Hand-over note: scaffolding plant, flange welding

The customer makes shoring posts and welds the flanges by hand. They want a multi-torch automated welding line, fed at one side and emptied at the other. We would build two such lines a year, each for one plant.

**The work**
- Tube 60.5 x 2.6 mm, 3,456 mm long. Posts weigh up to 20 kg.
- Eight loose flanges, 122 mm across and 10 mm thick, each with four notches in its rim. The pitch is 432 mm and the first flange is 132 mm from the front end.
- Each flange gets a weld all round on both faces. Before welding it must be within 1 mm of its place, with all wedge holes in line within 1 degree.

**Targets**
- 100 posts an hour. Loading tubes and flanges by hand is accepted.
- Posts are laid on and taken off by hand between 0.75 and 1.1 m above the floor.
- Everything fits a bay 8.5 m from infeed to outfeed and 6.5 m along the posts, under a roof beam at 3.2 m.
- It comes in through a door 3 x 3 m on a 2.5 t forklift. The floor is uneven.
- One fitter changes the 15 kg wire spools. He and a spool weigh 120 kg, and he must be able to reach every spool.
- Fume is caught at every arc. The hall's fan takes 200 mm pipes.
- Supply is 380 V three-phase with neutral, 60 Hz, 250 A at each of two points, with air at 6 bar and piped CO2.
- A stop button at either operator's place kills weld power, drives and air. The plant puts up the fence and its switches.
- The selling price is about USD 300,000, welding sets included.

**Our shop**
We are steel fabricators and machine builders. We have no foundry and no press tools. Our mill and surface grinder take 800 mm, so a welded frame can't be machined whole.

# The design

## What 100 posts an hour means

A post must leave every 36 s. One seam is π × 60.5 = 190 mm. With a 15 degree overlap, at 1 m/min, it takes 12 s and the post turns at 5.3 rpm. Handling takes about 12 s more: tailstock, lift, torches, pusher and levers, each out and back. Eight torches at 150 A put 1,200 A into one turning post.

| Layout | Result at 36 s a post | Verdict |
|---|---|---|
| One lane, 8 torches | 12 + 12 s of welding, 12 s handling, then setting and tacking on top | too slow |
| One lane, 16 torches | fast enough, but 2,400 A through one spindle, and locators standing where the beads go | rejected |
| Three lanes, 8 torches each | set and tack; weld rear faces; weld front faces: about 24 s plus rolling | chosen |
| Welding sets on the floor | three rows, each 0.5 m deep with a 0.8 m aisle, make the line about 11.5 m wide | misses 8.5 m |
| Welding sets on decks over the lanes | no extra floor | chosen |

## Four frames that pass the door

The near station holds both welding lanes, the far station the tacking lane. A low bed between them holds the queue, and a rack takes finished posts. The largest frame is 1.7 x 4.6 x 2.5 m. All stand on M20 levelling feet for the uneven floor.

The frames are mostly 100 mm square tube, 3.2 mm thick, sawn and welded. They can't be machined, so each lane's ends sit on ground plates no longer than 610 mm. These are shimmed to height and shifted on M10 bolts in 13.5 mm holes.

## Moving posts without a crane

Hoods and ducts cover the lanes, so a gantry can't lift posts out. Posts roll instead. Lane axes stand at 985 mm, then 885 mm, and the rack is at about 830 mm.

Kickers tip posts out of the first two lanes. An escapement releases one post at a time from a 3 degree queue. Upright arms at the last lane swing down 93 degrees and become a ramp to the rack. A sensor limits the queue to two, because a third post could hook its flanges in the second's.

Four levers share each 40 mm shaft. Keyless bushes let them be set in line under a post before they are locked.

## Putting loose flanges in their places

The loading table's slots narrow to 14 mm, which brings a 10 mm flange within 2 mm of pitch. In the tacking lane, cheeks rise round each flange. Their 20 degree lead-in catches it from 7 mm either side and closes to an 11 mm slot. As the tube turns, a weighted pawl rises into a notch and stops each flange, so the wedge holes line up.

Cheeks and pawls rub on flanges amid spatter, so they are case hardened. The welding lanes have no cheeks, which keeps the beads clear.

## Holding and turning

A 16.5 kg post between cones sags 2.1 mm at mid-span (5wL⁴/384EI, I = 199,000 mm⁴). Vee steadies beside the flanges limit this to about 0.35 mm.

The headstock's 60 degree cone drives the tube by friction. At 1,300 N of clamping and a friction of 0.15 it carries 0.15 × 2 × 1,300 × 0.0277 = 11 N m.

| Motion | Needed | Available |
|---|---|---|
| Spindle | 2 N m, if the steadies carry the whole post at friction 0.3 | cone 11, worm gearbox 118 N m |
| Arms | lifting back empty: 52 N m | 180 N m pulling, 80 mm bore |
| Right kicker | 78 (post at 0.4 m) + 25 (levers) = 103 N m | 160 N m, 63 mm bore |
| Escapement | 24 (post at 0.12 m) + about 10 = 34 N m | 117 N m |
| Torch slide | 2 kg up 35 degrees, plus cable drag: 21 N | 175 N |
| Pusher | 20 kg sliding at 0.3: 59 N | 205 N |
| Lift | far lane's beam with its cheeks, about 46 kg, and a 20 kg post: 450 + 196 = 646 N | 825 N at 3 bar |

A post at the arms' 0.69 m tips loads them with 135 + 52 = 187 N m, but by then the piston rests on its front cap. With the crank square to its cylinder, the arms' peak torque of 3,016 N × 0.1375 m = 415 N m stresses the shaft to 33 N/mm² in torsion.

All these motions except the spindle go between two end positions, so air cylinders do them. Servo drives on 24 torch slides alone would load the price for no gain. The spindle needs a set speed and a counted angle, so it has a 0.55 kW motor on an inverter and an encoder.

## Aiming 24 torches

Each torch slides 100 mm down a 35 degree slope and burns 30 degrees before top centre. It is trimmed by hand in its clamp and on slots. One 150 mm square beam, lying on a corner, carries both near rows. With about 250 kg of beam and slides it sags 0.8 mm, which the bracket slots take up.

## Keeping 1,200 A out of the bearings

Current leaves each spindle through a copper collar and three 60 x 30 mm brushes: 1,200 / 54 cm² = 22 A/cm², against 25 allowed. Torch clamps, steadies and the live centre's bearing cup are phenolic laminate, so no current returns through them. Each lane has its own earth bar and a 240 mm² lead.

## Pieces for two lines a year

Nothing here repays a mould or a die.

| Pieces | Material | Process |
|---|---|---|
| Posts, rails, beams | S235 tube | sawn, vented, welded |
| Levers, skids, lugs, mounts | S235 plate | laser cut, tapped where needed |
| Slide beds, tailstock bases | S235 plate | laser cut, ground |
| Spindles, live centres | C45 | turned, induction hardened, ground |
| Locator cheeks, pawls | 16MnCr5 | laser cut, the cheeks' lead-in milled, case hardened |
| Steadies, torch clamps, bearing cups | phenolic laminate | milled, drilled or turned |
| Collars, earth bars | copper | turned; sawn |
| Lead nuts and bearings | phosphor bronze | sawn, tapped or reamed |
| Torch brackets | aluminium 5052 | laser cut, tapped |
| Hoods | aluminium 1050 | spun |
| Control boxes | DC01 sheet | laser cut, folded, welded |

Welding sets, feeders, torches, cylinders, profile rails, bearings, gearboxes, ducts and controls are bought.

## Cables, assembly and service

Torch cables drop from the feeders to the slides. Control leads for the near lanes run inside the torch beam. Most air hoses run under the beds, and some come up through grommets.

Frames are welded and painted first. Lifts, rocking shafts and pushers follow, then the near torch beam, headstocks and tailstocks, which are built on the bench. Torch slides, ducts, welding sets and control boxes come next. Once the frames are indoors, hand rails are bolted to tapped pads on the decks' top rails, whose 3.2 mm walls are too thin for threads. The ladders bar the way to two tailstocks, so they hang on studs and go on last.

## Check against the brief

| Target | Verdict |
|---|---|
| 100 posts an hour | to be tested; threading eight flanges by hand in 36 s is the tight step |
| Flange within 1 mm | to be tested; slot play is 0.5 mm each way, and the welded stems must keep the rest |
| Wedge holes within 1 degree | to be tested |
| Posts to 20 kg | met; the right kicker needs 103 of 160 N m, and a post at the arms' tips rests on their cylinder's end stop |
| Hand height | met: 970 to 990 mm loading, about 830 mm unloading |
| Bay and roof | met: 7.6 x 5.7 m, 2.8 m high with ducts and 2.95 m with the raised deck rails |
| Door and forklift | door met, end first; forklift missed: the near and far frames, about 1.5 and 1 t by estimate, then have their middles 2.3 m out, too far for a 2.5 t truck, so it carries only one end, and the other rolls on skates that we send along; the customer has yet to say whether his uneven floor allows that |
| Uneven floor | not shown: the levelling feet have 81 mm of thread, less 12 for the foot plate and 18 for a lock nut, so about 50 mm of travel; the floor's fall has to be measured |
| Reaching the spools | missed: ladders reach the decks, but no aisle is wider than 340 mm, and from outside the right lane's spools lie 0.8 m behind the deck's edge, so all 24 must come down to insulated stands on the floor between the stations, at the ends of the queue. Conduits then lead the wire up to the feeders, whose pull has to be tested. The decks' welded rails are only 0.65 m high, as full ones would leave less than 50 mm under the door; hand rails bolted on them indoors reach 1.1 m. Under the 120 kg of fitter and spool a ladder rung takes 1,177 × 430 / 4 / 915 = 138 N/mm², of 235; the 3 mm deck sheet between its rails has still to be worked out |
| Fume | a hood over every arc and 200 mm outlets; capture to be tested |
| Supply | current met: 8 × 9 kVA draws 109 A a row, so two rows and 16 A of controls take 235 A of 250; the cylinders are sized for 6 bar, but the plant's pipes have to be checked for their air and for 24 × 19 = 456 L/min of CO2 |
| Stop | met at the rack, missed at the loading table: any of three buttons drops feeds, drives and air, and check valves keep the tailstocks clamped; the control boxes' buttons are 2 m or more from the rack, so it has its own, wired into the fence's loop; the far box's button is just as far from the table's middle, and 3.7 m from its rear end, so the table needs one too |
| Price | not costed; air cylinders, bought welding sets and sawn tube serve it, but quotes and shop hours must be added up before release |

Trade-offs, of which the last two stay open:
- The headstocks can draw back 150 mm, but the near lanes' welded end guides stand 3,495 mm apart, so a post more than 39 mm longer won't enter.
- Cones, steadies and levers suit 60.5 mm tube only.
- The torch rails are bare and rely on the carriages' wipers against spatter. They need covers, which have to be drawn and tried before release.
- The line has no guards of its own and depends on the plant's fence. That can't close the loading side, where hands work right beside the tacking lane's cones and arcs, so fixed panels must close it below the table, and above it an interlocked screen must shut between table and lane before anything there moves. The panels' cut-outs for the table's brackets and for the leads along that side, the screen's room, and the seconds it takes out of the 36, have to be worked out.

I haven't yet put the loading side's panels, screen and stop button or the spool stands into the model that follows. All of them hold up its release, since people would work at the line without them.

design.py (build123d, millimetres) builds the pieces and their assembly, and ends with product, the parts list, where each made piece names the folder of its shop programs. Part 1 of 6:

FILE: design.py
"""Three-lane line that welds eight wedge flanges at once to a scaffold post. x runs across the line, y along the post."""

import math
from collections import defaultdict
from dataclasses import dataclass, field, replace
from itertools import combinations, cycle

from build123d import *


# ---------------------------------------------------------------- sizes
# The work: a shoring post with eight flanges
WORK_D, WORK_WALL, WORK_START = 60.5, 2.6, 500
PITCH, TORCHES = 432, 8
WORK_LENGTH = TORCHES * PITCH
WORK_END = WORK_START + WORK_LENGTH
FLANGE_D, FLANGE_T, NOTCH_R, NOTCH_AT = 122, 10, 26, 67
FLANGE_Y = [632 + k * PITCH for k in range(TORCHES)]
ARM_Y = [y + PITCH / 2 for y in FLANGE_Y[::2]]
RELEASE = 33  # a post rolls from lane to lane this far forward, clear of the cones

# Frames; a level is the top of its rails
TUBE, TUBE_WALL, TAPPED_WALL, VENT_D, VENT_AT = 100, 3.2, 6, 6, 25
LOW, BED, END_BEAM_TOP, DECK, TOP = 250, 750, 1530, 1850, 2500
LENGTH, BAY = 4600, 1500
NEAR_W, NEAR_UPRIGHT_PITCH, GATE_X = 1700, 750, 1075
FAR_X, FAR_W, FAR_UPRIGHT_PITCH = 3700, 850, 950
END_BEAM = 75
TABLE_W, TABLE_LENGTH = 1400, 2 * BAY + TUBE
MIDDLE_X, MIDDLE_Y = 2000, 700
RACK_X, RACK_Y, RACK_TOP = -2700, 600, 640
SHEET_T, CAP_T, PAD_T = 3, 3, 15
SHEET_INSET, SHEET_END, DECK_SHEET_END = 60, 20, 40
BED_FACE, DECK_FACE = BED + SHEET_T, DECK + SHEET_T
PAD_FACE = BED_FACE + PAD_T
BEARING_Y = [1240, 2145, 3050]
BED_RAIL_Y = [416, *BEARING_Y, 4030]
DECK_RAIL_Y = [316 + k * PITCH for k in range(10)]
HANGER_Y = DECK_RAIL_Y[1::4]
FOOT_Z, FOOT_T, FOOT_W, FOOT_STUD, FOOT_THREAD, FOOT_BASE, FOOT_HIGH = 50, 12, 110, 90, 20, 70, 105
LEG_Z = FOOT_Z + FOOT_T
GUSSET, GUSSET_T, GUSSET_X = 55, 6, 38

# Ladders
LADDER_W, LADDER_Y, LADDER_Z, LADDER_LENGTH = 470, -130, 80, 2280
NEAR_LADDER_X, FAR_LADDER_X = 1068, 3835
STILE, RUNG_D, RUNG_PITCH, RUNG_Z, RUNGS = 40, 27, 277, 105, 7
STAY, STAY_PLATE, STAY_PLATE_T, STAY_STUDS = 30, (90, 60), 6, 60

# Hand rails, bolted on the top rails indoors, as the frames must pass a 3 m door: their height over the top rails, then each one's length and posts
HAND_RAIL_Z, HAND_RAIL_START, HAND_POST_IN, HAND_PAD_T = DECK_FACE + 1100 - TOP, 20, 150, 20
HAND_RAILS = {"Side": (LENGTH - 2 * HAND_RAIL_START, 4), "Near": (NEAR_W - 2 * TUBE, 2), "Far": (FAR_W - 2 * TUBE, 2), "Gate": (GATE_X - TUBE - CAP_T, 2)}

# Lanes: x, height of the axis, and the side that the torches come from. The far lane sets and tacks the flanges,
# the right one welds their rear faces and the left one their front faces. All three seat the post's rear end on their headstock.
LANE_X, LANE_Z, FAR_LANE_X, FAR_LANE_Z = 280, 885, 4310, 985
LANES = {"left": (LANE_X, LANE_Z, 1), "right": (NEAR_W - LANE_X, LANE_Z, -1), "far": (FAR_LANE_X, FAR_LANE_Z, -1)}

# Size 20 profile rail and its carriage
RAIL_W, RAIL_H, RAIL_WAIST, RAIL_PITCH, RAIL_SEAT = 20, 17.5, 14.6, 60, 9
CARRIAGE_L, CARRIAGE_W, CARRIAGE_H, CARRIAGE_GAP = 77.5, 44, 30, 4.6
CARRIAGE_HOLES = [(u, v) for u in (-18, 18) for v in (-16, 16)]

# Torch slide: s runs up the slide from the post's axis, n stands on it
SLOPE, SLIDE_Y, TORCH_STROKE = 35, 157, 100
BASE_S, BASE_N, BASE_W, BASE_T, BASE_SCREWS = (210, 660), 5, 50, 10, (460, 570)
SLIDE_RAIL_S, SLIDE_RAIL_L, CARRIAGE_S = 330, 210, 380
CARRIER_N = BASE_N + BASE_T + CARRIAGE_H
CARRIER_S, CARRIER_Y, CARRIER_T, CARRIER_R, CARRIER_HIGH = (340, 426), (-25, 92), 6, 8, 42
CARRIER_LIP_Y, CARRIER_RELIEF = 28, 4
ROD_N, MOUNT_S, MOUNT_T, MOUNT_W = 72, 497, 12, 40
FLOAT_D, FLOAT_L, FLOAT_STUD, FLOAT_DEPTH = 24, 30, 19.5, 9  # floating joint M10 x 1.25
CLAMP_S, CLAMP_L, CLAMP_W, CLAMP_H, CLAMP_SLIT, CLAMP_SCREWS = 365, 40, 56, 44, 2, 40
CLAMP_TRIM, CLAMP_STRIP_W, CLAMP_STRIP_T = 10, 20, 8
TORCH_Y, TORCH_D, TORCH_S, NECK_D, NOZZLE_D, NOZZLE_GAP = 56, 25, (270, 500), 14, 18, 16
TORCH_N = CARRIER_N + CARRIER_T + CLAMP_H / 2
WELD_ANGLE, PUSH_ANGLE = 30, 12  # the arc burns before top centre
BRACKET_T, BRACKET_LOW, BRACKET_KNEE, BRACKET_GAP, BRACKET_TRIM = 12, 100, 343, 8, 12
LUG_L, LUG_H, LUG_T, LUG_BOLTS, LUG_BOLT_H = 100, 55, 10, 60, 34

# Torch beams
BEAM, BEAM_Y, BEAM_Z = 150, 350, 1090
FAR_BEAM_X, FAR_BEAM_Z, FAR_BEAM_H, FAR_LUG_Z = 3760, 1235, 200, 1235
AIR_RAIL_W, AIR_RAIL_H, AIR_RAIL_Y, AIR_RAIL_L = 40, 20, 2144, 3500
AIR_RAIL_SCREWS = [AIR_RAIL_Y + k * 540 for k in (-3, -1, 1, 3)]
DUCT_Y, DUCT_L, DUCT_H = 490, 1240, 50
YOKE_Z, YOKE_L, YOKE_H, YOKE_T, YOKE_Y, YOKE_LEG_X = 1112, 680, 150, 20, 45, 165
YOKE_BASE, YOKE_BASE_T, YOKE_BASE_Y, YOKE_BOLTS = (720, 140), 12, 92, (660, 90)
GUIDE_D, GUIDE_X, GUIDE_L, GUIDE_STUD, CHEEK_T, CHEEK_R = 50, 262, 355, 48, 25, 55

# ISO 15552 cylinders by bore: cap width, bare length, cap length, screw spacing, screw, rod, rod shoulder, rod thread, its length, rear eye
ISO = {63: (75, 121, 40.5, 56.5, 8, 20, 37, 16, 32, 32), 80: (94, 128, 43, 72, 10, 25, 46, 20, 40, 36)}
ISO_COLLAR, REAR_EYE_W, REAR_PIN = 45, 49, 16
ROD_END = {63: (16, 21, 38, 64, 8), 80: (20, 25, 46, 77, 10)}  # ISO 8139: bore, width, head, reach, lock nut

# Rocking shafts
SHAFT_D, SHAFT_Y, FAR_SHAFT_START = 40, (800, 3520), 120
BLOCK_H, BLOCK_BOLTS = 49.2, 137  # UCP208
SHAFT_Z = PAD_FACE + BLOCK_H
ARM_X, KICKER_X, FAR_KICKER_X, ESCAPE_X = 185, 1020, 3985, 2170
ROCKERS = {"Arm": (80, 200, 137.5, -45), "Kicker": (63, 20, 135, -25), "Escapement": (63, 200, 135, -45)}  # bore, stroke, the crank's length and its angle at rest
HUB_D, HUB_SPIGOT, HUB_BORE, HUB_L, LEVER_T, LEVER_R = 80, 64, 53, 38, 12, 45
BUSH_GRIP, BUSH_D, BUSH_L, BUSH_SCREWS = 26, 75, 20, 62  # keyless locking bush 40 x 53
CRANK_T, CRANK_Y, CRANK_SLOT, CRANK_SLOT_Y = 20, 2968, (230, 142), 2925
CYLINDER_X, CYLINDER_Y, CYLINDER_LUG_T = 110, 2955, 20
CLEVIS_GAP, CLEVIS_W, CLEVIS_T, CLEVIS_BRIDGE = 52, 50, 15, (-55, -25)
POCKET_DROP, POCKET_IN, POCKET_LIP = 5, 30, 26
KICKER_FLANK = 4.5  # half the kick, so that the post rolls off as gently as it lay
ROLL_H = 55  # the post rolls this high over a shaft, so that its flanges clear it
BLADE_T, BLADE_Z, BLADE_TIP, BLADE_BOLTS = 10, (70, 690), 45, [(-15, 95), (25, 130)]
DOG_WHEEL_D, DOG_WHEEL_Y, DOG_HOLES = 245, 290, 24

# Skids
SKID_Y, SKID_T = -24, 12  # beside the arms
CLEAT_W, CLEAT_H, CLEAT_TOE, CLEAT_BOLTS = 100, 70, 100, [(-30, 45), (30, 45)]
RAMP_X, T_SKID_X = 2060, 3860
QUEUE_X, QUEUE_Z, QUEUE_SLOPE, QUEUE_PITCH, QUEUE = (2320, 3280), 870, 3, 124, 2  # a third post could hook its flanges in the second's, so a sensor holds the far kicker at two
ESCAPE_POCKET, ESCAPE_FACE, ESCAPE_TAIL, ESCAPE_SWEEP = (120, 79), 40, 170, 95  # the first post; how far the stop face stands over its axis; the tail's radius and arc
CROSS_SKID_Z, FEED_RAMP_Z, RACK_STOP_H = (865, 878), (866, 886), 70
LANE_STOPS = {"right": (38, 12, 220), "far": (48, 5, 20)}  # face, top and toe, from the lane's axis
END_GUIDE_X, END_GUIDE_Y, END_GUIDE_L, END_GUIDE_TOP, END_GUIDE_T, END_GUIDE_ANGLE = 85, (435, 3930), 135, 915, 10, 15
FENCE_X, FENCE_Y, FENCE_TOP, FENCE_T = (400, 1180), 385, 925, 6
LOADING_X, LOADING_Z, LOADING_W, LOADING_T, LOADING_END, LOADING_CLEAT_X = 4378, 970, 380, 5, 130, 4440
LOADING_SLOT, LOADING_THROAT, LOADING_SPINE = (14, 80), 60, 80
RACK_RAIL_X, RACK_RAIL_W, RACK_RAIL_WALL, RACK_RAIL_TOP, RACK_STUB_X = (-2700, -1370), 50, 8, 828, (-2400, -1650)
RACK_ARM_X, RACK_ARM_TIP, RACK_SOLE_X, RACK_SOLE_T = (-1550, -520), 62, (-2600, -1420), 10
RACK_ARM_BOLTS = [(x, z) for x in (-1510, -1410) for z in (-22, 22)]

# Pushers, which strip a post off the headstock's cone
PUSHER_DROP, PUSHER_PAD, PUSHER_FACE, PUSHER_FOOT = 54, (30, 20), 55, 150
PUSHED_FLANGE = FLANGE_Y[1]

# Lift, with its steadies and the far lane's flange locators
LIFT, LIFT_X, LIFT_Y, LIFT_BEAM, LIFT_BEAM_Z = 50, 80, (1644, 3144), 60, 510
GUIDED_W, GUIDED_D, GUIDED_Z, GUIDED_H, GUIDED_PLATE_T, GUIDED_RODS = 148, 64, 350, 120, 16, 110
GUIDED_HOLES = [(u, v) for u in (-34, 34) for v in (20, 95)]
LIFT_PAD_T, LIFT_BRACKET_T, STEM_T = 12, 12, 12
STEADY_W, STEADY_Z, STEADY_T, STEADY_VEE, STEADY_PLAY = 70, (-132, -22), 20, 120, 0.3
STEADY_BOLTS, STEADY_TRIM, STEADY_WAY = [(-22, -115), (22, -115)], 8, (100, 110)
LOCATOR_LOW, LOCATOR_T, LOCATOR_SLOT, LOCATOR_BOLTS, SLEEVE_D = -97, 8, 11, [(-16, -85), (16, -85)], 10
MOUTH_R, MOUTH_Z, LEAD_IN, LEAD_IN_ANGLE = 62, 29, 18, 20
PAWL_T, PAWL_NOSE, PAWL_TAIL, PAWL_EYE, PAWL_PLAY = 10, (-20.5, -51), 80, 17, 0.2
STEADY_Y = {"left": -40, "right": -40, "far": -LOCATOR_SLOT / 2 - LOCATOR_T}  # its face, from the flange's middle: well clear of the beads where the lane welds

# Post sensors
SENSOR_Y, SENSOR_W, SENSOR_L, SENSOR_GAP, SENSOR_SCREWS, SENSOR_STAND_T = 2050, 40, 66, 6, [(-15, -50), (15, -50)], 8

# Headstock and tailstock: y counts from the post's end, into the post
CONE_D, CONE_HALF = (35, 70), 30
CONE_TIP = (WORK_D / 2 - WORK_WALL - CONE_D[0] / 2) / math.tan(math.radians(CONE_HALF))
CONE_BASE = CONE_TIP - (CONE_D[1] - CONE_D[0]) / 2 / math.tan(math.radians(CONE_HALF))
CENTRE_H, PLATE_T, GROUND_T = 75, 10, 14
SHIM_L, SHIM_W, SHIM_T, FOOT_BOLT_X, FOOT_BOLT_HOLE = 150, 50, 3, 55, 13.5  # each end of a lane is shimmed to height and shifted into line on its M10 bolts
TAIL_STROKE, TAIL_OUT, TAIL_W, TAIL_TOP, TAIL_PLATE_T = 100, 95, 150, 48, 15
TAIL_BLOCK_Y, TAIL_BLOCK_W, TAIL_BLOCK_TOP = (-72, -20), 80, 40
TAIL_BLOCK_BOLTS = [(u, v) for u in (-22, 22) for v in (-60, -32)]
TAIL_BEARING_Y, TAIL_POCKET = -25, (44, 43)  # two 6205
CUP_D, CUP_BORE, CUP_FLOOR, CUP_PLAY = 62, 52.04, 5, 0.06
COUPLING_W, COUPLING_T, COUPLING_L, COUPLING_SCREWS = 70, 12, 26, 56
TAIL_CARRIAGE_Y, TAIL_RAIL_Y, TAIL_RAIL_L, TAIL_BASE_END = -150, -220, 240, -70
TAIL_FRONT = TAIL_BLOCK_Y[0] - COUPLING_L - ROD_END[63][4] - TAIL_OUT - ISO[63][6]
TAIL_REAR = TAIL_FRONT - ISO[63][1] - TAIL_STROKE
TAIL_BASE_Z = -CENTRE_H - PLATE_T - CARRIAGE_H - GROUND_T
TAIL_BOLT_Y = (-375, -159)
TAIL_SCREW_X, TAIL_COVER_W, TAIL_COVER_Y, TAIL_RING = 55, 270, (-480, -60), (89, 8, 20)
HOUSING_D, HOUSING_Y, HOUSING_BORE, HOUSING_SEAT = 160, (-152, -28), 90, 89.97  # two 30210 in N7
HOUSING_BOLTS = [(u, v) for u in (-18, 18) for v in (-125, -55)]
TAPER_T, TAPER_CUP, TAPER_BACKS, CIRCLIP_T, CIRCLIP_GROOVE = 21.75, 17, (-61.75, -107.25), 3, (93.5, 3.15)
SEAL_T, SEAL_D, RING_NUT_D, RING_NUT_L, SPINDLE_D, SPINDLE_SEAT = 10, 60, 70, 20, 50, 50.02  # seat m6
COLLAR_SEAT, COLLAR_D, COLLAR_Y, BRUSH_SCREWS = 40, 100, (-186, -153), [(-18, -130), (18, -130)]
GEAR_Y, GEAR_BORE, GEAR_HUB_L, GEAR_OFFSET, GEAR_FLANGE, GEAR_RATIO = -255, 25, 112, 63, 95, 100
GEAR_H, GEAR_BUSH_D = 72, 18
GEAR_FLOAT = CENTRE_H - GEAR_H
GEAR_BOLTS = [(u, v) for u in (-50, 50) for v in (-42.5, 42.5)]
KEY, KEY_DEPTH = (8, 7, 50), 4  # DIN 6885 A
ENCODER_D, ENCODER_BORE, ENCODER_Y, ENCODER_ARM = 58, 12, (-348, -316), 47.5
MOTOR_BOLTS = [(50 * math.cos(math.radians(a)), 50 * math.sin(math.radians(a))) for a in (45, 135, 225, 315)]  # IEC 80 B14

# Length setting at the far end of each lane
SETTING, SLIDE_W, SLIDE_PLATE_Y, SLIDE_CARRIAGES = 150, 260, (-380, -20), [(u, v) for u in (-105, 105) for v in (-340, -74)]
SLIDE_BASE_Y, LONG_RAIL_Y, LONG_RAIL_L, SLIDE_BOLT_Y = (-624, -14), -284, 520, (-519, -149)
NUT_Y, NUT_W, NUT_H, NUT_SCREWS, NUT_SINK = (-380, -340), 60, 29, 40, 7
LEAD_D, LEAD_PITCH, LEAD_COLLAR, LEAD_Y, LEAD_BLOCK_L = 16, 2, 24, (-660, -318), 30
HANDWHEEL_D, HANDWHEEL_PIN_Y = 160, -642
STAND_L, STAND_WALL = 160, 8

# Guard at the far lane's front
GUARD_X, GUARD_Y, GUARD_TOP, GUARD_T = (4050, 4260, 4420), 14, (1080, 930), 6

# Extraction
MANIFOLD_D, MANIFOLD_Z, MANIFOLD_Y, DUCT_T, RIB_H, RIB_PITCH = 200, 1640, (250, 4450), 0.8, 4, 108
DROP_D, DROP_TOP, DROP_BEND, SLIP = 125, 1530, 200, 30
HOOD_D, HOOD_H, HOOD_OVER = 160, 90, 150
RISER_Y, RISER_R, RISER_TOP, EXHAUST_Z, EXHAUST_L, EXHAUST_FALL = 5030, 200, 2450, 2700, 760, 20
HANGER_W, HANGER_T, HANGER_R, HANGER_EAR, HANGER_SCREW = 30, 2, 3, 136, 122
CAP_OUT = 4

# Deck: each row has the front of its welders, the first one's middle, and the way they face
ROWS = {"left": (125, 500, -1), "right": (1360, 840, 1), "far": (4425, 340, 1)}
WELDER_L, WELDER_W, WELDER_H, WELDER_FEET, WELDER_BROW = 510, 250, 390, 15, (60, 290)
SPOOL_D, SPOOL_W, SPOOL_BORE, SPOOL_AT = 270, 100, 52, (480, 565)
CABLE_HOLE_D, CABLE_HOLE_AT, DECK_HOLE_X, DECK_HOLE_Y = 50, 560, 60, (4410, 155)
BED_HOLE_X, BED_HOLE_Y = 175, (230, 4330, 1330, 2020)
BREAKER_Y = [250 + k * PITCH for k in range(TORCHES)]
BREAKER_SIZE, BREAKER_SEAT, BREAKER_SCREWS = (100, 145, 50), 10, 60
TAP_SLEEVE, TAP_Y, TAP_Z = (20, 16), -20, 20  # where a breaker's supply crosses the deck rail, from the middle of its screws
BUSWAY_X, BUSWAY_Y, BUSWAY_W, BUSWAY_H, BUSWAY_SCREWS, BUSWAY_EAR_T, TAP_BOX = 200, (150, 4350), 60, 45, 84, 3, ((-65, 25), 90)
HEADER_D, HEADER_Y, HEADER_Z, NEAR_HEADER_X, FAR_HEADER_X = 22, (200, 4300), 1950, 742, 3850
HEADER_STAY_Y, BARB_AT = {"Near": (290, 1510, 2800, 4070), "Far": (620, 1450, 2750, 4070)}, 100
RETURN_AT = WELDER_W / 2 + 40  # a welder's leads pass its side here
# Earth bars, one a lane: y counts from the first return lead
EARTH_BAR_X, EARTH_BAR_Y, EARTH_BAR_W, EARTH_BAR_T, EARTH_LUG_Y = 26, (-30, 3135), 30, 15, 3110
INSULATOR_H, INSULATOR_Y, EARTH_HOLE_Y = 40, (60, 1356, 2927), {"left": 3660, "right": 4330, "far": 3880}

# Control boxes: x along the door, z up, the back on y = 0
BOX_W, BOX_H, BOX_D, BOX_T, BOX_R, BOX_Z = 640, 360, 220, 2, 2, 1460
DOOR_FLANGE, DOOR_SCREW_Y, DOOR_SCREW_Z, DOOR_GAP = 70, -175, (45, 315), 1
DOOR_EDGE = BOX_T + DOOR_GAP
NAME_PLATE, NAME_PLATE_AT = (150, 32), (320, 332)
STRAP_W, STRAP_T, STRAP_X, BOX_BOLT_Z = 40, 10, (140, 500), (30, 330)
BOX_FRAME, FAR_BOX_Y = 40, -520
SWITCH_ROW = [(75 + 70 * k, 260) for k in range(5)]
SELECTORS, BUTTONS = [*SWITCH_ROW[1:3], (365, 165), (365, 82), (504, 82)], [SWITCH_ROW[0], *SWITCH_ROW[3:]]  # the buttons: stop, start, reset
SETTERS, STOP_AT = [(434 + 70 * k, 262) for k in range(3)], (582, 82)
TOGGLE_PITCH, TOGGLE_ROWS = 30, [(85, 165, 8), (410, 165, 6), (85, 82, 8), (410, 82, 2)]
GLANDS, GLAND_THREAD = [(190 + 34 * k, -75) for k in range(11)], 20  # one for each lead; the far box has spares
FLOOR_STUD, DOOR_STUD_Z, STUD_FLANGE = (150, -75), 180, (6.5, 1)  # for the protective earth
SETTER_CUT, SETTER_SCREWS, CLINCH = (52, 72), 90, {4: (5.4, 7.9), 5: (6.4, 8.7)}  # clinch nuts: hole, body
PANEL_T, DEVICE_EAR = 5, 3.5
# Devices on the mounting plate: width, height, depth, places
DEVICES = {"Inverter": (68, 128, 128, [(50, 255), (200, 255)]), "Power supply": (40, 125, 113, [(275, 255)]), "Stop relay": (23, 99, 114, [(320, 255)]),
           "Contactor": (45, 80, 90, [(365, 255)]), "PLC": (130, 90, 75, [(560, 240)]), "Terminal strip": (380, 30, 40, [(355, 60)])}
BOARD_L, BOARD_W, BOARD_T, BOARD_STANDOFF, BOARDS = 190, 70, 2, 10, [(150, 125), (370, 125)]
CHANNEL_PITCH, TERMINAL_RIM, TERMINAL_H = 20, 28.5, 13.8
CHANNEL_X = [(k - (TORCHES - 1) / 2) * CHANNEL_PITCH for k in range(TORCHES)]
BOARD_TERMINALS = [(-75.5, -TERMINAL_RIM), (0, -TERMINAL_RIM), *[(x, TERMINAL_RIM) for x in CHANNEL_X]]  # supply, PLC, triggers
BOARD_POSTS = [(u, v) for u in (-90, -40, 40, 90) for v in (-30, 30)]

# Air
VALVE_PANEL_L, VALVE_PANEL_T, VALVE_BANK_AT, AIR_SET_AT = 850, 6, (580, 200), (160, 260)
VALVE_AXES, VALVE_PITCH, INPUTS, INPUT_PITCH = ("lift", "lift regulator", "tailstock", "rocker", "torches", "pusher"), 34, 7, 19
JUNCTION_SCREWS, JUNCTION_SEAT, JUNCTION_LUG, JUNCTION_X, JUNCTION_Z = 100, 10, (40, 170, 8), 2545, 545
JUNCTION_BOX, BED_JUNCTION_BOX, TERMINAL_BOX = (90, 150, 55), (130, 170, 70), (65, 120, 45)
TERMINAL_BOX_X, TERMINAL_BOX_Y, TALL_LUG_RISE = 3713, (520, 710), 50
STOP_BOX_Y, STOP_BOX_LAP = 2000, 60  # on the rack's outer rail, between two flanges
INLET_PANEL_Y, INLET_PANEL_H, INLET_SET_AT, DISTRIBUTOR_AT = 86, 130, (535, 45), (230, 85)
DISTRIBUTOR, DISTRIBUTOR_SCREWS, COUPLER_PITCH, COUPLER_L = (340, 40, 30), 310, 52, 35
SUPPLY_BOX, SUPPLY_Z, FRAME_STUD_Z = (300, 280, 150), 1000, 900

# ---------------------------------------------------------------- helpers for the pieces
X, Y, Z = Vector(1, 0, 0), Vector(0, 1, 0), Vector(0, 0, 1)
UP = (Align.CENTER, Align.CENTER, Align.MIN)


def sin(angle):
    return math.sin(math.radians(angle))


def cos(angle):
    return math.cos(math.radians(angle))


def tan(angle):
    return math.tan(math.radians(angle))


def outline(*corners):
    """A polygon through (x, y) corners; a third number rounds its corner."""
    points = [c[:2] for c in corners]
    if sum(a[0] * b[1] - a[1] * b[0] for a, b in zip(points, points[1:] + points[:1])) < 0:
        points.reverse()
    with BuildSketch() as sketch:
        Polygon(*points, align=None)
        for x, y, radius in (c for c in corners if len(c) == 3):
            fillet(sketch.vertices().sort_by_distance((x, y, 0))[0], radius)
    return sketch.sketch


def circles(d, points):
    """Round holes in the sketch at hand."""
    with Locations(*points):
        Circle(d / 2, mode=Mode.SUBTRACT)


def studs(d, length, along, points, mode=Mode.ADD):
    """Cylinders that start at the points."""
    with Locations(*[Plane(origin=p, z_dir=along) for p in points]):
        Cylinder(d / 2, length, align=UP, mode=mode)


def drill(d, depth, along, points):
    studs(d, depth, along, points, Mode.SUBTRACT)


def block(xs, ys, zs, mode=Mode.ADD):
    with Locations((min(xs), min(ys), min(zs))):
        Box(abs(xs[1] - xs[0]), abs(ys[1] - ys[0]), abs(zs[1] - zs[0]), align=Align.MIN, mode=mode)


def hexagon(flats, zs, mode=Mode.ADD):
    with BuildSketch(Plane.XY.offset(zs[0])) as section:
        RegularPolygon(flats / 2, 6, major_radius=False)
    extrude(section.sketch, amount=span(zs), mode=mode)


def turned(profile):
    """A body of revolution about z from its (radius, z) corners."""
    revolve(Plane.XZ * outline(*profile), axis=Axis.Z)


def grid(a, b, at=(0, 0)):
    return [(at[0] + u * a / 2, at[1] + v * b / 2) for u in (-1, 1) for v in (-1, 1)]


def middle(pair):
    return (pair[0] + pair[1]) / 2


def span(pair):
    return pair[1] - pair[0]


def on_slope(s, n):
    """A point of the torch slide, as its reach and height from the post's axis."""
    return s * cos(SLOPE) - n * sin(SLOPE), s * sin(SLOPE) + n * cos(SLOPE)


def rail_holes(length, centre=0):
    count = int((length - 14) // RAIL_PITCH) + 1
    return [centre + (k - (count - 1) / 2) * RAIL_PITCH for k in range(count)]


def foot_bolts(ys):
    return [(side * FOOT_BOLT_X, y) for y in ys for side in (-1, 1)]


def busway_x(lane):
    x, _, side = LANES[lane]
    return x + side * BUSWAY_X


def earth_bar_at(row):
    """The bar's middle line and its first return lead."""
    _, first, facing = ROWS[row]
    return (FAR_HEADER_X if row == "far" else NEAR_HEADER_X) + facing * EARTH_BAR_X, first + facing * RETURN_AT


def pocket(x, z, out, end):
    """The vee in a lever that cradles a post centred on (x, z): its lip, its root, and where the flank, which rises at the angle out, reaches x = end."""
    half = (POCKET_IN + out) / 2
    depth = WORK_D / 2 / cos(half)
    root = (x + depth * sin(half - out), z - depth * cos(half - out))
    return [(root[0] + POCKET_LIP, root[1] + POCKET_LIP * tan(POCKET_IN)), root, (end, root[1] + (root[0] - end) * tan(out))]


# ---------------------------------------------------------------- frames
def box_tube(length, w=TUBE, h=TUBE, wall=TUBE_WALL, holes=()):
    """Square tube along z, with a vent. holes: (diameter, way in, points), through one wall."""
    with BuildPart() as tube:
        with BuildSketch():
            RectangleRounded(w, h, 2 * wall)
            RectangleRounded(w - 2 * wall, h - 2 * wall, wall, mode=Mode.SUBTRACT)
        extrude(amount=length)
        drill(VENT_D, wall, Y, [(0, -h / 2, VENT_AT)])
        for d, along, points in holes:
            drill(d, wall, along, points)
    return tube.part


def round_tube(length, d, wall):
    with BuildPart() as tube:
        with BuildSketch():
            Circle(d / 2)
            Circle(d / 2 - wall, mode=Mode.SUBTRACT)
        extrude(amount=length)
    return tube.part


def make_post():
    return box_tube(TOP - TUBE - LEG_Z)


def make_leg():
    return box_tube(BED - TUBE - LEG_Z)


def make_low_rail():
    return box_tube(BAY - TUBE)


def make_long_rail():
    return box_tube(LENGTH - 2 * TUBE)


def make_breaker_rail():
    """A deck rail that carries a row of breakers; each one's supply crosses it in a sleeve. Both walls are tapped, so that it suits either side."""
    places = [y - TUBE for y in BREAKER_Y]
    holes = []
    for wall in (-1, 1):
        holes += [(5, -wall * X, [(wall * TUBE / 2, side * BREAKER_SCREWS / 2, z) for z in places for side in (-1, 1)]),
                  (TAP_SLEEVE[0], -wall * X, [(wall * TUBE / 2, TAP_Z, z + TAP_Y) for z in places])]
    return box_tube(LENGTH - 2 * TUBE, wall=TAPPED_WALL, holes=holes)


def make_top_rail():
    return box_tube(LENGTH - 2 * CAP_T)


def make_upright():
    return box_tube(TOP - TUBE - DECK)


def make_near_cross_rail():
    return box_tube(NEAR_W - 2 * TUBE)


def make_far_cross_rail():
    return box_tube(FAR_W - 2 * TUBE)


def hanger_rail(x0, width, lanes):
    screws = [x + side * half for lane in lanes for x, half in ((LANES[lane][0], HANGER_SCREW), (busway_x(lane), BUSWAY_SCREWS / 2)) for side in (-1, 1)]
    return box_tube(width - 2 * TUBE, wall=TAPPED_WALL, holes=[(6, Y, [(0, -TUBE / 2, x - x0 - TUBE) for x in screws])])


def make_near_hanger_rail():
    return hanger_rail(0, NEAR_W, ("left", "right"))


def make_far_hanger_rail():
    return hanger_rail(FAR_X, FAR_W, ("far",))


def make_near_end_beam():
    return box_tube(NEAR_W - 2 * TUBE, END_BEAM, END_BEAM)


def make_far_end_beam():
    return box_tube(FAR_W - 2 * TUBE, END_BEAM, END_BEAM)


def make_gate_rail():
    return box_tube(GATE_X - TUBE - CAP_T)


def make_gate_strut():
    return box_tube(DECK - TUBE - END_BEAM_TOP, TUBE, END_BEAM)


def make_table_rail():
    return box_tube(TABLE_LENGTH - 2 * TUBE)


def make_table_cross_rail():
    return box_tube(TABLE_W - 2 * TUBE)


def make_bed_post():
    return box_tube(BED - CAP_T - LEG_Z)


def make_rack_post():
    return box_tube(RACK_TOP - CAP_T - LEG_Z)


def make_rack_leg():
    return box_tube(RACK_TOP - TUBE - LEG_Z)


def make_rack_stub():
    return box_tube(RACK_RAIL_TOP - TUBE - RACK_SOLE_T - RACK_TOP - SHEET_T)


def make_rack_sole():
    with BuildPart() as sole:
        block(RACK_SOLE_X, (-TUBE / 2, TUBE / 2), (0, RACK_SOLE_T))
    return sole.part


def make_rack_rail():
    return box_tube(span(RACK_RAIL_X), RACK_RAIL_W, TUBE, RACK_RAIL_WALL, [(8, -X, [(RACK_RAIL_W / 2, z, x - RACK_RAIL_X[0]) for x, z in RACK_ARM_BOLTS])])


def make_rack_stop():
    with BuildPart() as stop:
        with BuildSketch():
            with Locations((0, (RACK_STOP_H - TUBE) / 2)):
                RectangleRounded(RACK_RAIL_W, TUBE + RACK_STOP_H, 2 * RACK_RAIL_WALL)
        extrude(amount=SKID_T)
    return stop.part


def make_tube_cap():
    with BuildPart() as cap:
        with BuildSketch():
            RectangleRounded(TUBE, TUBE, 2 * TUBE_WALL)
        extrude(amount=CAP_T)
    return cap.part


def make_foot_plate():
    half, end = FOOT_W / 2, FOOT_STUD + 32
    with BuildPart() as plate:
        with BuildSketch():
            add(outline((-half, -half, 6), (half, -half, 6), (half, end, 22), (-half, end, 22)))
            circles(FOOT_THREAD, [(0, FOOT_STUD)])
        extrude(amount=FOOT_T)
    return plate.part


def make_foot_gusset():
    with BuildPart() as gusset:
        with BuildSketch():
            add(outline((6, 0), (GUSSET, 0), (GUSSET, 8), (8, GUSSET), (0, GUSSET), (0, 6)))
        extrude(amount=GUSSET_T)
    return gusset.part


QUEUE_HOLE = (ESCAPE_X + ESCAPE_POCKET[0] + QUEUE_PITCH / 2, BED_HOLE_Y[3])


def bearing_places(far):
    return [BED_RAIL_Y[0], *BEARING_Y] if far else BEARING_Y


def bed_sheet(x0, y0, width, length, lanes=(), shafts=(), wheel=False):
    """The top of a bed, notched for the corner posts, with ways for steadies, cranks and hoses."""
    left, right, front, back = x0 + SHEET_INSET, x0 + width - SHEET_INSET, y0 + SHEET_END, y0 + length - SHEET_END
    a, b, c, d = x0 + TUBE + 8, x0 + width - TUBE - 8, y0 + TUBE + 8, y0 + length - TUBE - 8
    with BuildPart() as sheet:
        with BuildSketch():
            add(outline((a, front), (b, front), (b, c, 3), (right, c), (right, d), (b, d, 3), (b, back), (a, back), (a, d, 3), (left, d), (left, c), (a, c, 3)))
            for lane in lanes:
                x, _, side = LANES[lane]
                with Locations(*[(x, y + STEADY_Y[lane] - STEADY_T / 2) for y in FLANGE_Y]):
                    RectangleRounded(*STEADY_WAY, 6, mode=Mode.SUBTRACT)
                if lane != "far":
                    circles(FOOT_BOLT_HOLE, [(x + u, y) for u, y in foot_bolts([*[WORK_START + v for v in TAIL_BOLT_Y], *[WORK_END - v for v in SLIDE_BOLT_Y]])])
                circles(26, [(x - side * LIFT_X + u * GUIDED_RODS / 2, y) for y in LIFT_Y for u in (-1, 1)])
                circles(CABLE_HOLE_D, [(x + side * BED_HOLE_X, y) for y in BED_HOLE_Y])
            for x in shafts:
                with Locations((x + CRANK_SLOT[0] / 2, CRANK_SLOT_Y)):
                    RectangleRounded(*CRANK_SLOT, 6, mode=Mode.SUBTRACT)
                circles(18, [(x + side * BLOCK_BOLTS / 2, y) for y in bearing_places(wheel) for side in (-1, 1)])  # for the tips of the bearings' bolts
            if ESCAPE_X in shafts:
                with Locations(*[(ESCAPE_X + ESCAPE_TAIL / 2 - 10, y) for y in ARM_Y]):
                    RectangleRounded(ESCAPE_TAIL + 30, 24, 6, mode=Mode.SUBTRACT)
                circles(CABLE_HOLE_D, [QUEUE_HOLE])
            if wheel:
                with Locations((FAR_KICKER_X, DOG_WHEEL_Y)):
                    RectangleRounded(DOG_WHEEL_D + 10, 30, 6, mode=Mode.SUBTRACT)
        extrude(amount=SHEET_T)
    return sheet.part


def make_near_bed_sheet():
    return bed_sheet(0, 0, NEAR_W, LENGTH, ("left", "right"), (ARM_X, KICKER_X))


def make_far_bed_sheet():
    return bed_sheet(FAR_X, 0, FAR_W, LENGTH, ("far",), (FAR_KICKER_X,), wheel=True)


def make_middle_bed_sheet():
    return bed_sheet(MIDDLE_X, MIDDLE_Y, TABLE_W, TABLE_LENGTH, shafts=(ESCAPE_X,))


def make_rack_sheet():
    return bed_sheet(RACK_X, RACK_Y, TABLE_W, TABLE_LENGTH)


def cable_holes(row):
    """The ways down for a row's earth lead and torch cables; those of the far row's torches go round the deck's edge."""
    front, _, facing = ROWS[row]
    return [(earth_bar_at(row)[0], EARTH_HOLE_Y[row]), *[(front - facing * CABLE_HOLE_AT, y) for y in row_places(row) if row != "far"]]


def deck_sheet(x0, width, header_x, hole_y, rows, gate=False):
    with BuildPart() as sheet:
        with BuildSketch():
            with Locations((x0 + width / 2, LENGTH / 2)):
                RectangleRounded(width - 2 * TUBE - 10, LENGTH - 2 * DECK_SHEET_END, 6)
            if gate:
                with Locations((GATE_X - TUBE / 2, TUBE / 2)):
                    RectangleRounded(TUBE + 16, TUBE + 16, 6, mode=Mode.SUBTRACT)
            for row in rows:
                x, y = earth_bar_at(row)
                circles(9, [(x, y + v) for v in INSULATOR_Y])
                circles(CABLE_HOLE_D, cable_holes(row))
            circles(CABLE_HOLE_D, [(header_x + DECK_HOLE_X, hole_y)])
        extrude(amount=SHEET_T)
    return sheet.part


def make_near_deck_sheet():
    return deck_sheet(0, NEAR_W, NEAR_HEADER_X, DECK_HOLE_Y[0], ("left", "right"), gate=True)


def make_far_deck_sheet():
    return deck_sheet(FAR_X, FAR_W, FAR_HEADER_X, DECK_HOLE_Y[1], ("far",))


def make_ladder_stile():
    return box_tube(LADDER_LENGTH, STILE, STILE, 2)


def make_ladder_rung():
    return round_tube(LADDER_W - STILE, RUNG_D, 2)


def make_ladder_stay():
    return box_tube(-LADDER_Y - STILE / 2 - STAY_PLATE_T, STAY, STAY, 2)


def hand_rail(name):
    return box_tube(HAND_RAILS[name][0], STAY, STAY, 2)


def make_side_hand_rail():
    return hand_rail("Side")


def make_near_hand_rail():
    return hand_rail("Near")


def make_far_hand_rail():
    return hand_rail("Far")


def make_gate_hand_rail():
    return hand_rail("Gate")


def make_hand_rail_post():
    return box_tube(HAND_RAIL_Z - STAY - STAY_PLATE_T - HAND_PAD_T, STAY, STAY, 2)


def make_hand_rail_pad():
    """It is as wide as the top rail, whose wall is too thin to tap."""
    with BuildPart() as pad:
        Box(TUBE, STAY_PLATE[1], HAND_PAD_T, align=UP)
        drill(10, 17, -Z, [(side * STAY_STUDS / 2, 0, HAND_PAD_T) for side in (-1, 1)])
    return pad.part


def make_stay_plate():
    with BuildPart() as plate:
        with BuildSketch():
            RectangleRounded(*STAY_PLATE, 4)
            circles(12, [(side * STAY_STUDS / 2, 0) for side in (-1, 1)])
        extrude(amount=STAY_PLATE_T)
    return plate.part


# ---------------------------------------------------------------- torch beams
def make_yoke_pad():
    with BuildPart() as pad:
        with BuildSketch():
            RectangleRounded(*YOKE_BASE, 6)
            circles(12, grid(*YOKE_BOLTS))
        extrude(amount=PAD_T)
    return pad.part


def make_yoke_base():
    with BuildPart() as base:
        with BuildSketch():
            RectangleRounded(*YOKE_BASE, 6)
            circles(13.5, grid(*YOKE_BOLTS))
        extrude(amount=YOKE_BASE_T)
    return base.part


YOKE_LEG_L = YOKE_Z + YOKE_H / 2 - 20 - PAD_FACE - YOKE_BASE_T


def make_yoke_leg():
    return box_tube(YOKE_LEG_L)


def make_yoke_plate():
    with BuildPart() as plate:
        with BuildSketch():
            SlotOverall(YOKE_L, YOKE_H)
            circles(20.5, [(-GUIDE_X, 0), (GUIDE_X, 0)])
            circles(40, [(0, 0)])  # for the hoses
        extrude(amount=YOKE_T)
    return plate.part


GUIDE_ROD = [(0, -GUIDE_STUD), (8.5, -GUIDE_STUD), (10, 1.5 - GUIDE_STUD), (10, 0), (GUIDE_D / 2, 0), (GUIDE_D / 2, GUIDE_L - 2), (GUIDE_D / 2 - 2, GUIDE_L), (0, GUIDE_L)]


def make_guide_rod():
    """The near torch beam shifts along these rods, to set its two rows on the flanges."""
    with BuildPart() as rod:
        turned(GUIDE_ROD)
    return rod.part


def make_beam_cheek():
    end, drop, point = GUIDE_X + CHEEK_R, BEAM_Z - YOKE_Z, BEAM / math.sqrt(2) + 16
    with BuildPart() as cheek:
        with BuildSketch():
            SlotOverall(2 * end, 2 * CHEEK_R)
            add(outline((-point, drop), (0, drop - point, 12), (point, drop), (0, drop + point, 12)))
            circles(GUIDE_D + 0.3, [(-GUIDE_X, 0), (GUIDE_X, 0)])
            circles(90, [(0, drop)])
        extrude(amount=CHEEK_T)
        drill(10, CHEEK_R - 20, -Y, [(side * GUIDE_X, CHEEK_R, CHEEK_T / 2) for side in (-1, 1)])
    return cheek.part


def make_near_torch_beam():
    """It lies on a corner, with a row of torches on each upper face."""
    screws = [y - BEAM_Y for y in AIR_RAIL_SCREWS]
    return box_tube(LENGTH - 2 * BEAM_Y, BEAM, BEAM, TAPPED_WALL, [(6, Y, [(0, -BEAM / 2, z) for z in screws]), (6, X, [(-BEAM / 2, 0, z) for z in screws])])


def make_far_torch_beam():
    return box_tube(LENGTH - 2 * TUBE, TUBE, FAR_BEAM_H, TAPPED_WALL, [(6, -X, [(TUBE / 2, 0, y - TUBE) for y in AIR_RAIL_SCREWS])])


def make_hose_duct():
    return box_tube(DUCT_L, TUBE - 20, DUCT_H)


def make_beam_gusset():
    with BuildPart() as gusset:
        with BuildSketch():
            add(outline((0, -75), (90, -75, 10), (160, 0, 20), (90, 75, 10), (0, 75)))
        extrude(amount=LUG_T)
    return gusset.part


def make_torch_lug():
    with BuildPart() as lug:
        with BuildSketch():
            add(outline((-LUG_L / 2, 0), (LUG_L / 2, 0), (LUG_L / 2, LUG_H, 8), (-LUG_L / 2, LUG_H, 8)))
            circles(10, [(side * LUG_BOLTS / 2, LUG_BOLT_H) for side in (-1, 1)])
        extrude(amount=LUG_T)
    return lug.part


# ---------------------------------------------------------------- torch slides
# Where a lug stands on its beam, from the post's axis: reach, height, and the slant of the beam's face
NEAR_LUG = (NEAR_W / 2 - LANE_X - BEAM / 2 * cos(45), BEAM_Z - LANE_Z + BEAM / 2 * sin(45), 45)
FAR_LUG = (FAR_LANE_X - FAR_BEAM_X - TUBE / 2, FAR_LUG_Z - FAR_LANE_Z, 90)


def on_lug(lug, along, out):
    reach, height, slant = lug
    return reach + along * cos(slant) - out * sin(slant), height + along * sin(slant) + out * cos(slant)


def torch_bracket(lug, back):
    nose = on_slope(BASE_S[0] + 5, BASE_N)
    with BuildPart() as bracket:
        with BuildSketch():
            add(outline(nose, (nose[0], BRACKET_LOW, 6), (BRACKET_KNEE, BRACKET_LOW, 10), *back))
            with Locations(*[on_lug(lug, side * LUG_BOLTS / 2, LUG_BOLT_H) for side in (-1, 1)]):
                SlotOverall(12 + BRACKET_TRIM, 12, rotation=lug[2] + 90, mode=Mode.SUBTRACT)  # trim square to the beam's face
        extrude(amount=BRACKET_T)
        drill(6, 21, Vector(sin(SLOPE), -cos(SLOPE), 0), [(*on_slope(s, BASE_N), BRACKET_T / 2) for s in BASE_SCREWS])
    return bracket.part


def make_near_torch_bracket():
    return torch_bracket(NEAR_LUG, [(*on_lug(NEAR_LUG, 75, BRACKET_GAP), 10), on_slope(BASE_S[1] - 15, BASE_N)])


def make_far_torch_bracket():
    reach = FAR_LUG[0] - BRACKET_GAP
    return torch_bracket(FAR_LUG, [(reach, FAR_LUG[1] - 70, 10), (reach, reach * tan(SLOPE) + BASE_N / cos(SLOPE))])


def make_slide_base():
    with BuildPart() as base:
        with BuildSketch():
            with Locations((middle(BASE_S), 0)):
                RectangleRounded(span(BASE_S), BASE_W, 5)
            circles(5, [(s, 0) for s in rail_holes(SLIDE_RAIL_L, SLIDE_RAIL_S)])
            circles(6.6, [(s, 0) for s in BASE_SCREWS])
        extrude(amount=BASE_T)
    return base.part


def make_cylinder_mount():
    high = ROD_N - BASE_N - BASE_T
    with BuildPart() as mount:
        with BuildSketch():
            add(outline((-MOUNT_W / 2, 0), (MOUNT_W / 2, 0), (MOUNT_W / 2, high + 21, 15), (-MOUNT_W / 2, high + 21, 15)))
            circles(22, [(0, high)])  # ISO 6432 nose, M22 x 1.5
        extrude(amount=MOUNT_T)
    return mount.part


def make_torch_carrier():
    """An angle on the carriage: the cylinder's floating joint screws into its lip, and the torch clamp stands beside, on slots that trim it along the post."""
    (front, back), t = CARRIER_S, CARRIER_T
    with BuildPart() as carrier:
        with BuildSketch(Plane.XZ.offset(-CARRIER_Y[1])):
            add(outline((front, 0), (back, 0, CARRIER_R + t), (back, CARRIER_HIGH), (back - t, CARRIER_HIGH), (back - t, t, CARRIER_R), (front, t)))
        extrude(amount=span(CARRIER_Y))
        block((back - CARRIER_R - t - CARRIER_RELIEF, back), (CARRIER_LIP_Y, CARRIER_Y[1]), (0, CARRIER_HIGH), Mode.SUBTRACT)
        drill(5.5, t, -Z, [(CARRIAGE_S + u, v, t) for u, v in CARRIAGE_HOLES])
        with BuildSketch():
            with Locations(*[(CLAMP_S, TORCH_Y + side * CLAMP_SCREWS / 2) for side in (-1, 1)]):
                SlotOverall(6.6 + CLAMP_TRIM, 6.6, rotation=90)
        extrude(amount=t, mode=Mode.SUBTRACT)
        drill(10, t, -X, [(back, 0, ROD_N - CARRIER_N)])
    return carrier.part


def make_torch_clamp():
    """An insulating slit collar; slackened, it lets the torch slide and turn."""
    with BuildPart() as clamp:
        Box(CLAMP_L, CLAMP_W, CLAMP_H, align=UP)
        drill(TORCH_D, CLAMP_L, X, [(-CLAMP_L / 2, 0, CLAMP_H / 2)])
        block((-CLAMP_L / 2, CLAMP_L / 2), (0, CLAMP_W / 2), ((CLAMP_H - CLAMP_SLIT) / 2, (CLAMP_H + CLAMP_SLIT) / 2), Mode.SUBTRACT)
        drill(6.6, CLAMP_H, Z, [(0, side * CLAMP_SCREWS / 2, 0) for side in (-1, 1)])
    return clamp.part


def make_clamp_strip():
    """The torch clamp's two bolts screw into it, under the carrier."""
    with BuildPart() as strip:
        with BuildSketch():
            RectangleRounded(CLAMP_STRIP_W, CLAMP_W, 3)
            circles(6, [(0, side * CLAMP_SCREWS / 2) for side in (-1, 1)])
        extrude(amount=CLAMP_STRIP_T)
    return strip.part


# ---------------------------------------------------------------- rocking shafts and skids
def rocking_shaft(start):
    """Bright bar, h9. Its levers are set in line under a post; then their bushes are locked."""
    with BuildPart() as shaft:
        Cylinder(SHAFT_D / 2, SHAFT_Y[1] - start, align=UP)
    return shaft.part


def make_rocking_shaft():
    return rocking_shaft(SHAFT_Y[0])


def make_far_rocking_shaft():
    return rocking_shaft(FAR_SHAFT_START)


HUB = [(HUB_BORE / 2, 1), (HUB_BORE / 2 + 1, 0), (HUB_SPIGOT / 2 - 1, 0), (HUB_SPIGOT / 2, 1), (HUB_SPIGOT / 2, LEVER_T), (HUB_D / 2, LEVER_T),
       (HUB_D / 2, HUB_L - 1), (HUB_D / 2 - 1, HUB_L), (HUB_BORE / 2 + 1, HUB_L), (HUB_BORE / 2, HUB_L - 1)]


def make_hub():
    with BuildPart() as hub:
        turned(HUB)
    return hub.part


def lever(*corners, holes=(), t=LEVER_T):
    """A plate that is welded on a hub's spigot."""
    with BuildPart() as plate:
        with BuildSketch():
            add(outline(*corners))
            circles(HUB_SPIGOT + 0.4, [(0, 0)])
            for d, points in holes:
                circles(d, points)
        extrude(amount=t)
    return plate.part


def cradle(lane, pivot, out, end):
    """A post lies in it a little under the lane's axis; the cones pick it up."""
    x, z, _ = LANES[lane]
    return pocket(x - pivot, z - POCKET_DROP - SHAFT_Z, out, end)


def make_arm_heel():
    lip, root, back = cradle("left", ARM_X, POCKET_IN, ROLL_H)
    return lever((-LEVER_R, -LEVER_R, 40), (60, -LEVER_R, 20), (lip[0] + 10, 10, 10), (lip[0] + 10, lip[1]), lip, root, back, (ROLL_H, 155, 8), (-LEVER_R, 155, 8), holes=[(10, BLADE_BOLTS)])


def make_arm_blade():
    with BuildPart() as blade:
        with BuildSketch():
            add(outline((-LEVER_R, BLADE_Z[0], 5), (ROLL_H, BLADE_Z[0], 5), (ROLL_H, BLADE_Z[1], 5), (ROLL_H - BLADE_TIP, BLADE_Z[1], 20)))
            circles(11, BLADE_BOLTS)
        extrude(amount=BLADE_T)
    return blade.part


def make_near_kicker():
    lip, root, out = cradle("right", KICKER_X, KICKER_FLANK, 0)
    return lever((-LEVER_R, -LEVER_R, 40), (60, -LEVER_R, 40), (lip[0] + 10, -15, 10), (lip[0] + 10, lip[1]), lip, root, out, (-LEVER_R, out[1], 10))


def make_far_kicker():
    lip, root, out = cradle("far", FAR_KICKER_X, KICKER_FLANK, 150)
    return lever((-LEVER_R, -LEVER_R, 40), (40, -LEVER_R, 40), (170, 70, 40), (lip[0] + 10, 90, 10), (lip[0] + 10, lip[1]), lip, root, (*out, 20), (-LEVER_R, 35, 40))


def make_escapement_rocker():
    """Its upright face stops the first post, cushioned by the cylinder's air. A quarter turn tips that post onto the ramp, while the round tail holds the next one back."""
    x, z = ESCAPE_POCKET
    face, top, over_pivot = x - WORK_D / 2, z + ESCAPE_FACE, z * cos(QUEUE_SLOPE) - x * sin(QUEUE_SLOPE) - WORK_D / 2
    floor, lip = over_pivot / cos(QUEUE_SLOPE) + face * tan(QUEUE_SLOPE), QUEUE_SLOPE + math.degrees(math.asin(over_pivot / ESCAPE_TAIL))
    with BuildPart() as plate:
        with BuildSketch():
            with BuildLine():
                tail = CenterArc((0, 0), ESCAPE_TAIL, lip - ESCAPE_SWEEP, ESCAPE_SWEEP)
                Polyline(tail @ 1, (face, floor), (face, top), (face - 25, top), (-LEVER_R, 25), (-LEVER_R, -25), tail @ 0)
            make_face()
            fillet(vertices().filter_by(lambda v: v.X < 0), 30)
            fillet(vertices().group_by(Axis.Y)[-1], 4)
            circles(HUB_SPIGOT + 0.4, [(0, 0)])
        extrude(amount=LEVER_T)
    return plate.part


def crank(kind):
    bore, _, reach, _ = ROCKERS[kind]
    with BuildPart() as arm:
        with BuildSketch():
            Circle(LEVER_R + 5)
            with Locations((reach / 2, 0)):
                SlotCenterToCenter(reach, 56)
            fillet(vertices().filter_by(lambda v: 0 < v.X < reach / 2 and abs(v.Y) > 1), 20)
            circles(HUB_SPIGOT + 0.4, [(0, 0)])
            circles(ROD_END[bore][0] - 4, [(reach, 0)])  # the shoulder screw's thread
        extrude(amount=CRANK_T)
    return arm.part

def make_arm_crank():
    return crank("Arm")


def make_kicker_crank():
    return crank("Kicker")


def make_dog_wheel():
    """Switch dogs can be pinned anywhere on its rim; dogs and switch are left off, as the cylinder's reed switches do their job"""
    with BuildPart() as wheel:
        with BuildSketch():
            Circle(DOG_WHEEL_D / 2)
            circles(HUB_SPIGOT + 0.4, [(0, 0)])
            with PolarLocations(DOG_WHEEL_D / 2 - 19, DOG_HOLES):
                Circle(6.5, mode=Mode.SUBTRACT)
        extrude(amount=LEVER_T)
    return wheel.part


def rocker_pins(kind):
    """The cylinder's rear pin and the crank's pin, from the shaft, with the rod drawn in."""
    bore, stroke, reach, angle = ROCKERS[kind]
    closed = ISO[bore][9] + ISO[bore][1] + stroke + ISO[bore][6] + ROD_END[bore][4] + ROD_END[bore][3]
    pin = Vector(reach * cos(angle), 0, reach * sin(angle))
    return Vector(CYLINDER_X, 0, pin.Z - math.sqrt(closed ** 2 - (CYLINDER_X - pin.X) ** 2)), pin


def swing(kind):
    """How far the whole stroke turns the shaft: 93 degrees for the arms, 9 for a kicker, 96 for the escapement."""
    rear, pin = rocker_pins(kind)
    open_length = (pin - rear).length + ROCKERS[kind][1]
    opened = math.degrees(math.acos((rear.length ** 2 + pin.length ** 2 - open_length ** 2) / (2 * rear.length * pin.length)))
    return math.floor(10 * (opened - rear.get_angle(pin))) / 10


def cylinder_lug(kind):
    low = LOW - TUBE + 12 - SHAFT_Z - rocker_pins(kind)[0].Z
    with BuildPart() as lug:
        with BuildSketch():
            add(outline((-45, low, 5), (45, low, 5), (26, 20, 18), (-26, 20, 18)))
            circles(12, [(0, 0)])
        extrude(amount=CYLINDER_LUG_T)
    return lug.part


def make_arm_cylinder_lug():
    return cylinder_lug("Arm")


def make_kicker_cylinder_lug():
    return cylinder_lug("Kicker")


def make_escapement_cylinder_lug():
    return cylinder_lug("Escapement")


def make_clevis_bridge():
    with BuildPart() as bridge:
        block((-CLEVIS_W / 2, CLEVIS_W / 2), CLEVIS_BRIDGE, (0, CLEVIS_GAP))
    return bridge.part


def make_clevis_cheek():
    """With the bridge it makes a fork of the lug, so that the cylinder's pin is borne at both ends."""
    half = CLEVIS_W / 2
    with BuildPart() as cheek:
        with BuildSketch():
            add(outline((-half, CLEVIS_BRIDGE[0]), (half, CLEVIS_BRIDGE[0]), (half, 20, 18), (-half, 20, 18)))
            circles(REAR_PIN, [(0, 0)])
        extrude(amount=CLEVIS_T)
    return cheek.part


def make_bearing_pad():
    with BuildPart() as pad:
        with BuildSketch():
            RectangleRounded(200, 70, 6)
            circles(14, [(side * BLOCK_BOLTS / 2, 0) for side in (-1, 1)])
        extrude(amount=PAD_T)
    return pad.part


def make_cleat():
    """Its toe spreads the skid's overhang on the bed."""
    with BuildPart() as cleat:
        with BuildSketch():
            add(outline((-CLEAT_TOE, 0), (CLEAT_W / 2, 0), (CLEAT_W / 2, CLEAT_H, 8), (-CLEAT_W / 2, CLEAT_H, 8), (-CLEAT_TOE, 15, 8)))
            circles(10, CLEAT_BOLTS)
        extrude(amount=SKID_T)
    return cleat.part


def make_discharge_skid():
    """From the far lane down to the middle bed; its leg is bolted to a cleat."""
    half = CLEAT_W / 2 + 5
    with BuildPart() as skid:
        with BuildSketch():
            add(outline((-half, 4, 5), (half, 4, 5), (half, 165, 10), (285, 200, 5), (285, 226, 5), (-30, 222), (-570, 170, 5), (-570, 148, 5), (-470, 128), (-half, 135, 10)))
            circles(11, [*CLEAT_BOLTS, (-25, 195), (25, 195)])
        extrude(amount=BLADE_T)
    return skid.part


def make_feed_ramp():
    """From the escapement down to the right lane."""
    half, tip = CLEAT_W / 2 + 5, LANES["right"][0] + 45 - RAMP_X
    with BuildPart() as ramp:
        with BuildSketch():
            add(outline((-half, 4, 5), (half, 4, 5), (half, FEED_RAMP_Z[1] - BED_FACE, 5), (tip, FEED_RAMP_Z[0] - BED_FACE, 5), (tip, 68, 5), (-half, 38, 10)))
            circles(11, CLEAT_BOLTS)
        extrude(amount=BLADE_T)
    return ramp.part


def skid(xs, tops):
    """A plate on edge with a foot at each end."""
    a, b = xs
    with BuildPart() as plate:
        with BuildSketch():
            add(outline((a, 0), (a + 90, 0), (a + 110, 40, 15), (b - 110, 40, 15), (b - 90, 0), (b, 0), (b, tops[1] - BED_FACE, 5), (a, tops[0] - BED_FACE, 5)))
        extrude(amount=SKID_T)
    return plate.part


def make_cross_skid():
    return skid((LANE_X + 48, KICKER_X - 20), CROSS_SKID_Z)


def lane_stop(lane):
    """It catches the post that rolls into a lane; the kicker lifts the post over it."""
    (x, z, _), (back, high, reach) = LANES[lane], LANE_STOPS[lane]
    face, top, toe = x - back, z + high - BED_FACE, x + reach
    with BuildPart() as stop:
        with BuildSketch():
            add(outline((face - 120, 0), (toe, 0), (toe, 30, 5), (face, 45, 15), (face, top, 4), (face - 20, top, 8), (face - 120, 20, 8)))
        extrude(amount=SKID_T)
    return stop.part


def make_lane_stop():
    return lane_stop("right")


def make_far_lane_stop():
    return lane_stop("far")


def upright_plate(length, top, t):
    with BuildPart() as plate:
        with BuildSketch():
            add(outline((0, 0), (length, 0), (length, top - BED_FACE, 8), (0, top - BED_FACE, 8)))
        extrude(amount=t)
    return plate.part


def make_end_guide():
    """A pair of them funnels a rolling post's ends in between the cones"""
    return upright_plate(END_GUIDE_L, END_GUIDE_TOP, END_GUIDE_T)


def make_end_fence():
    return upright_plate(span(FENCE_X), FENCE_TOP, FENCE_T)


def make_loading_table():
    """A tube is laid on it by hand, its loose flanges in the slots. As it rolls into the far lane they are drawn to within 2 of their pitch"""
    ys, (narrow, wide), end = [y - RELEASE for y in FLANGE_Y], LOADING_SLOT, LOADING_W - LOADING_SPINE
    flank = [(0, narrow / 2), (LOADING_THROAT, narrow / 2), (end, wide / 2, 10)]
    slot = outline(*flank, *[(x, -y, *rest) for x, y, *rest in reversed(flank)])
    with BuildPart() as top:
        with BuildSketch():
            with Locations((LOADING_W / 2, (ys[0] + ys[-1]) / 2)):
                RectangleRounded(LOADING_W, ys[-1] - ys[0] + 2 * LOADING_END, 10)
            with Locations(*[(0, y) for y in ys]):
                add(slot, mode=Mode.SUBTRACT)
        extrude(amount=LOADING_T)
    return top.part
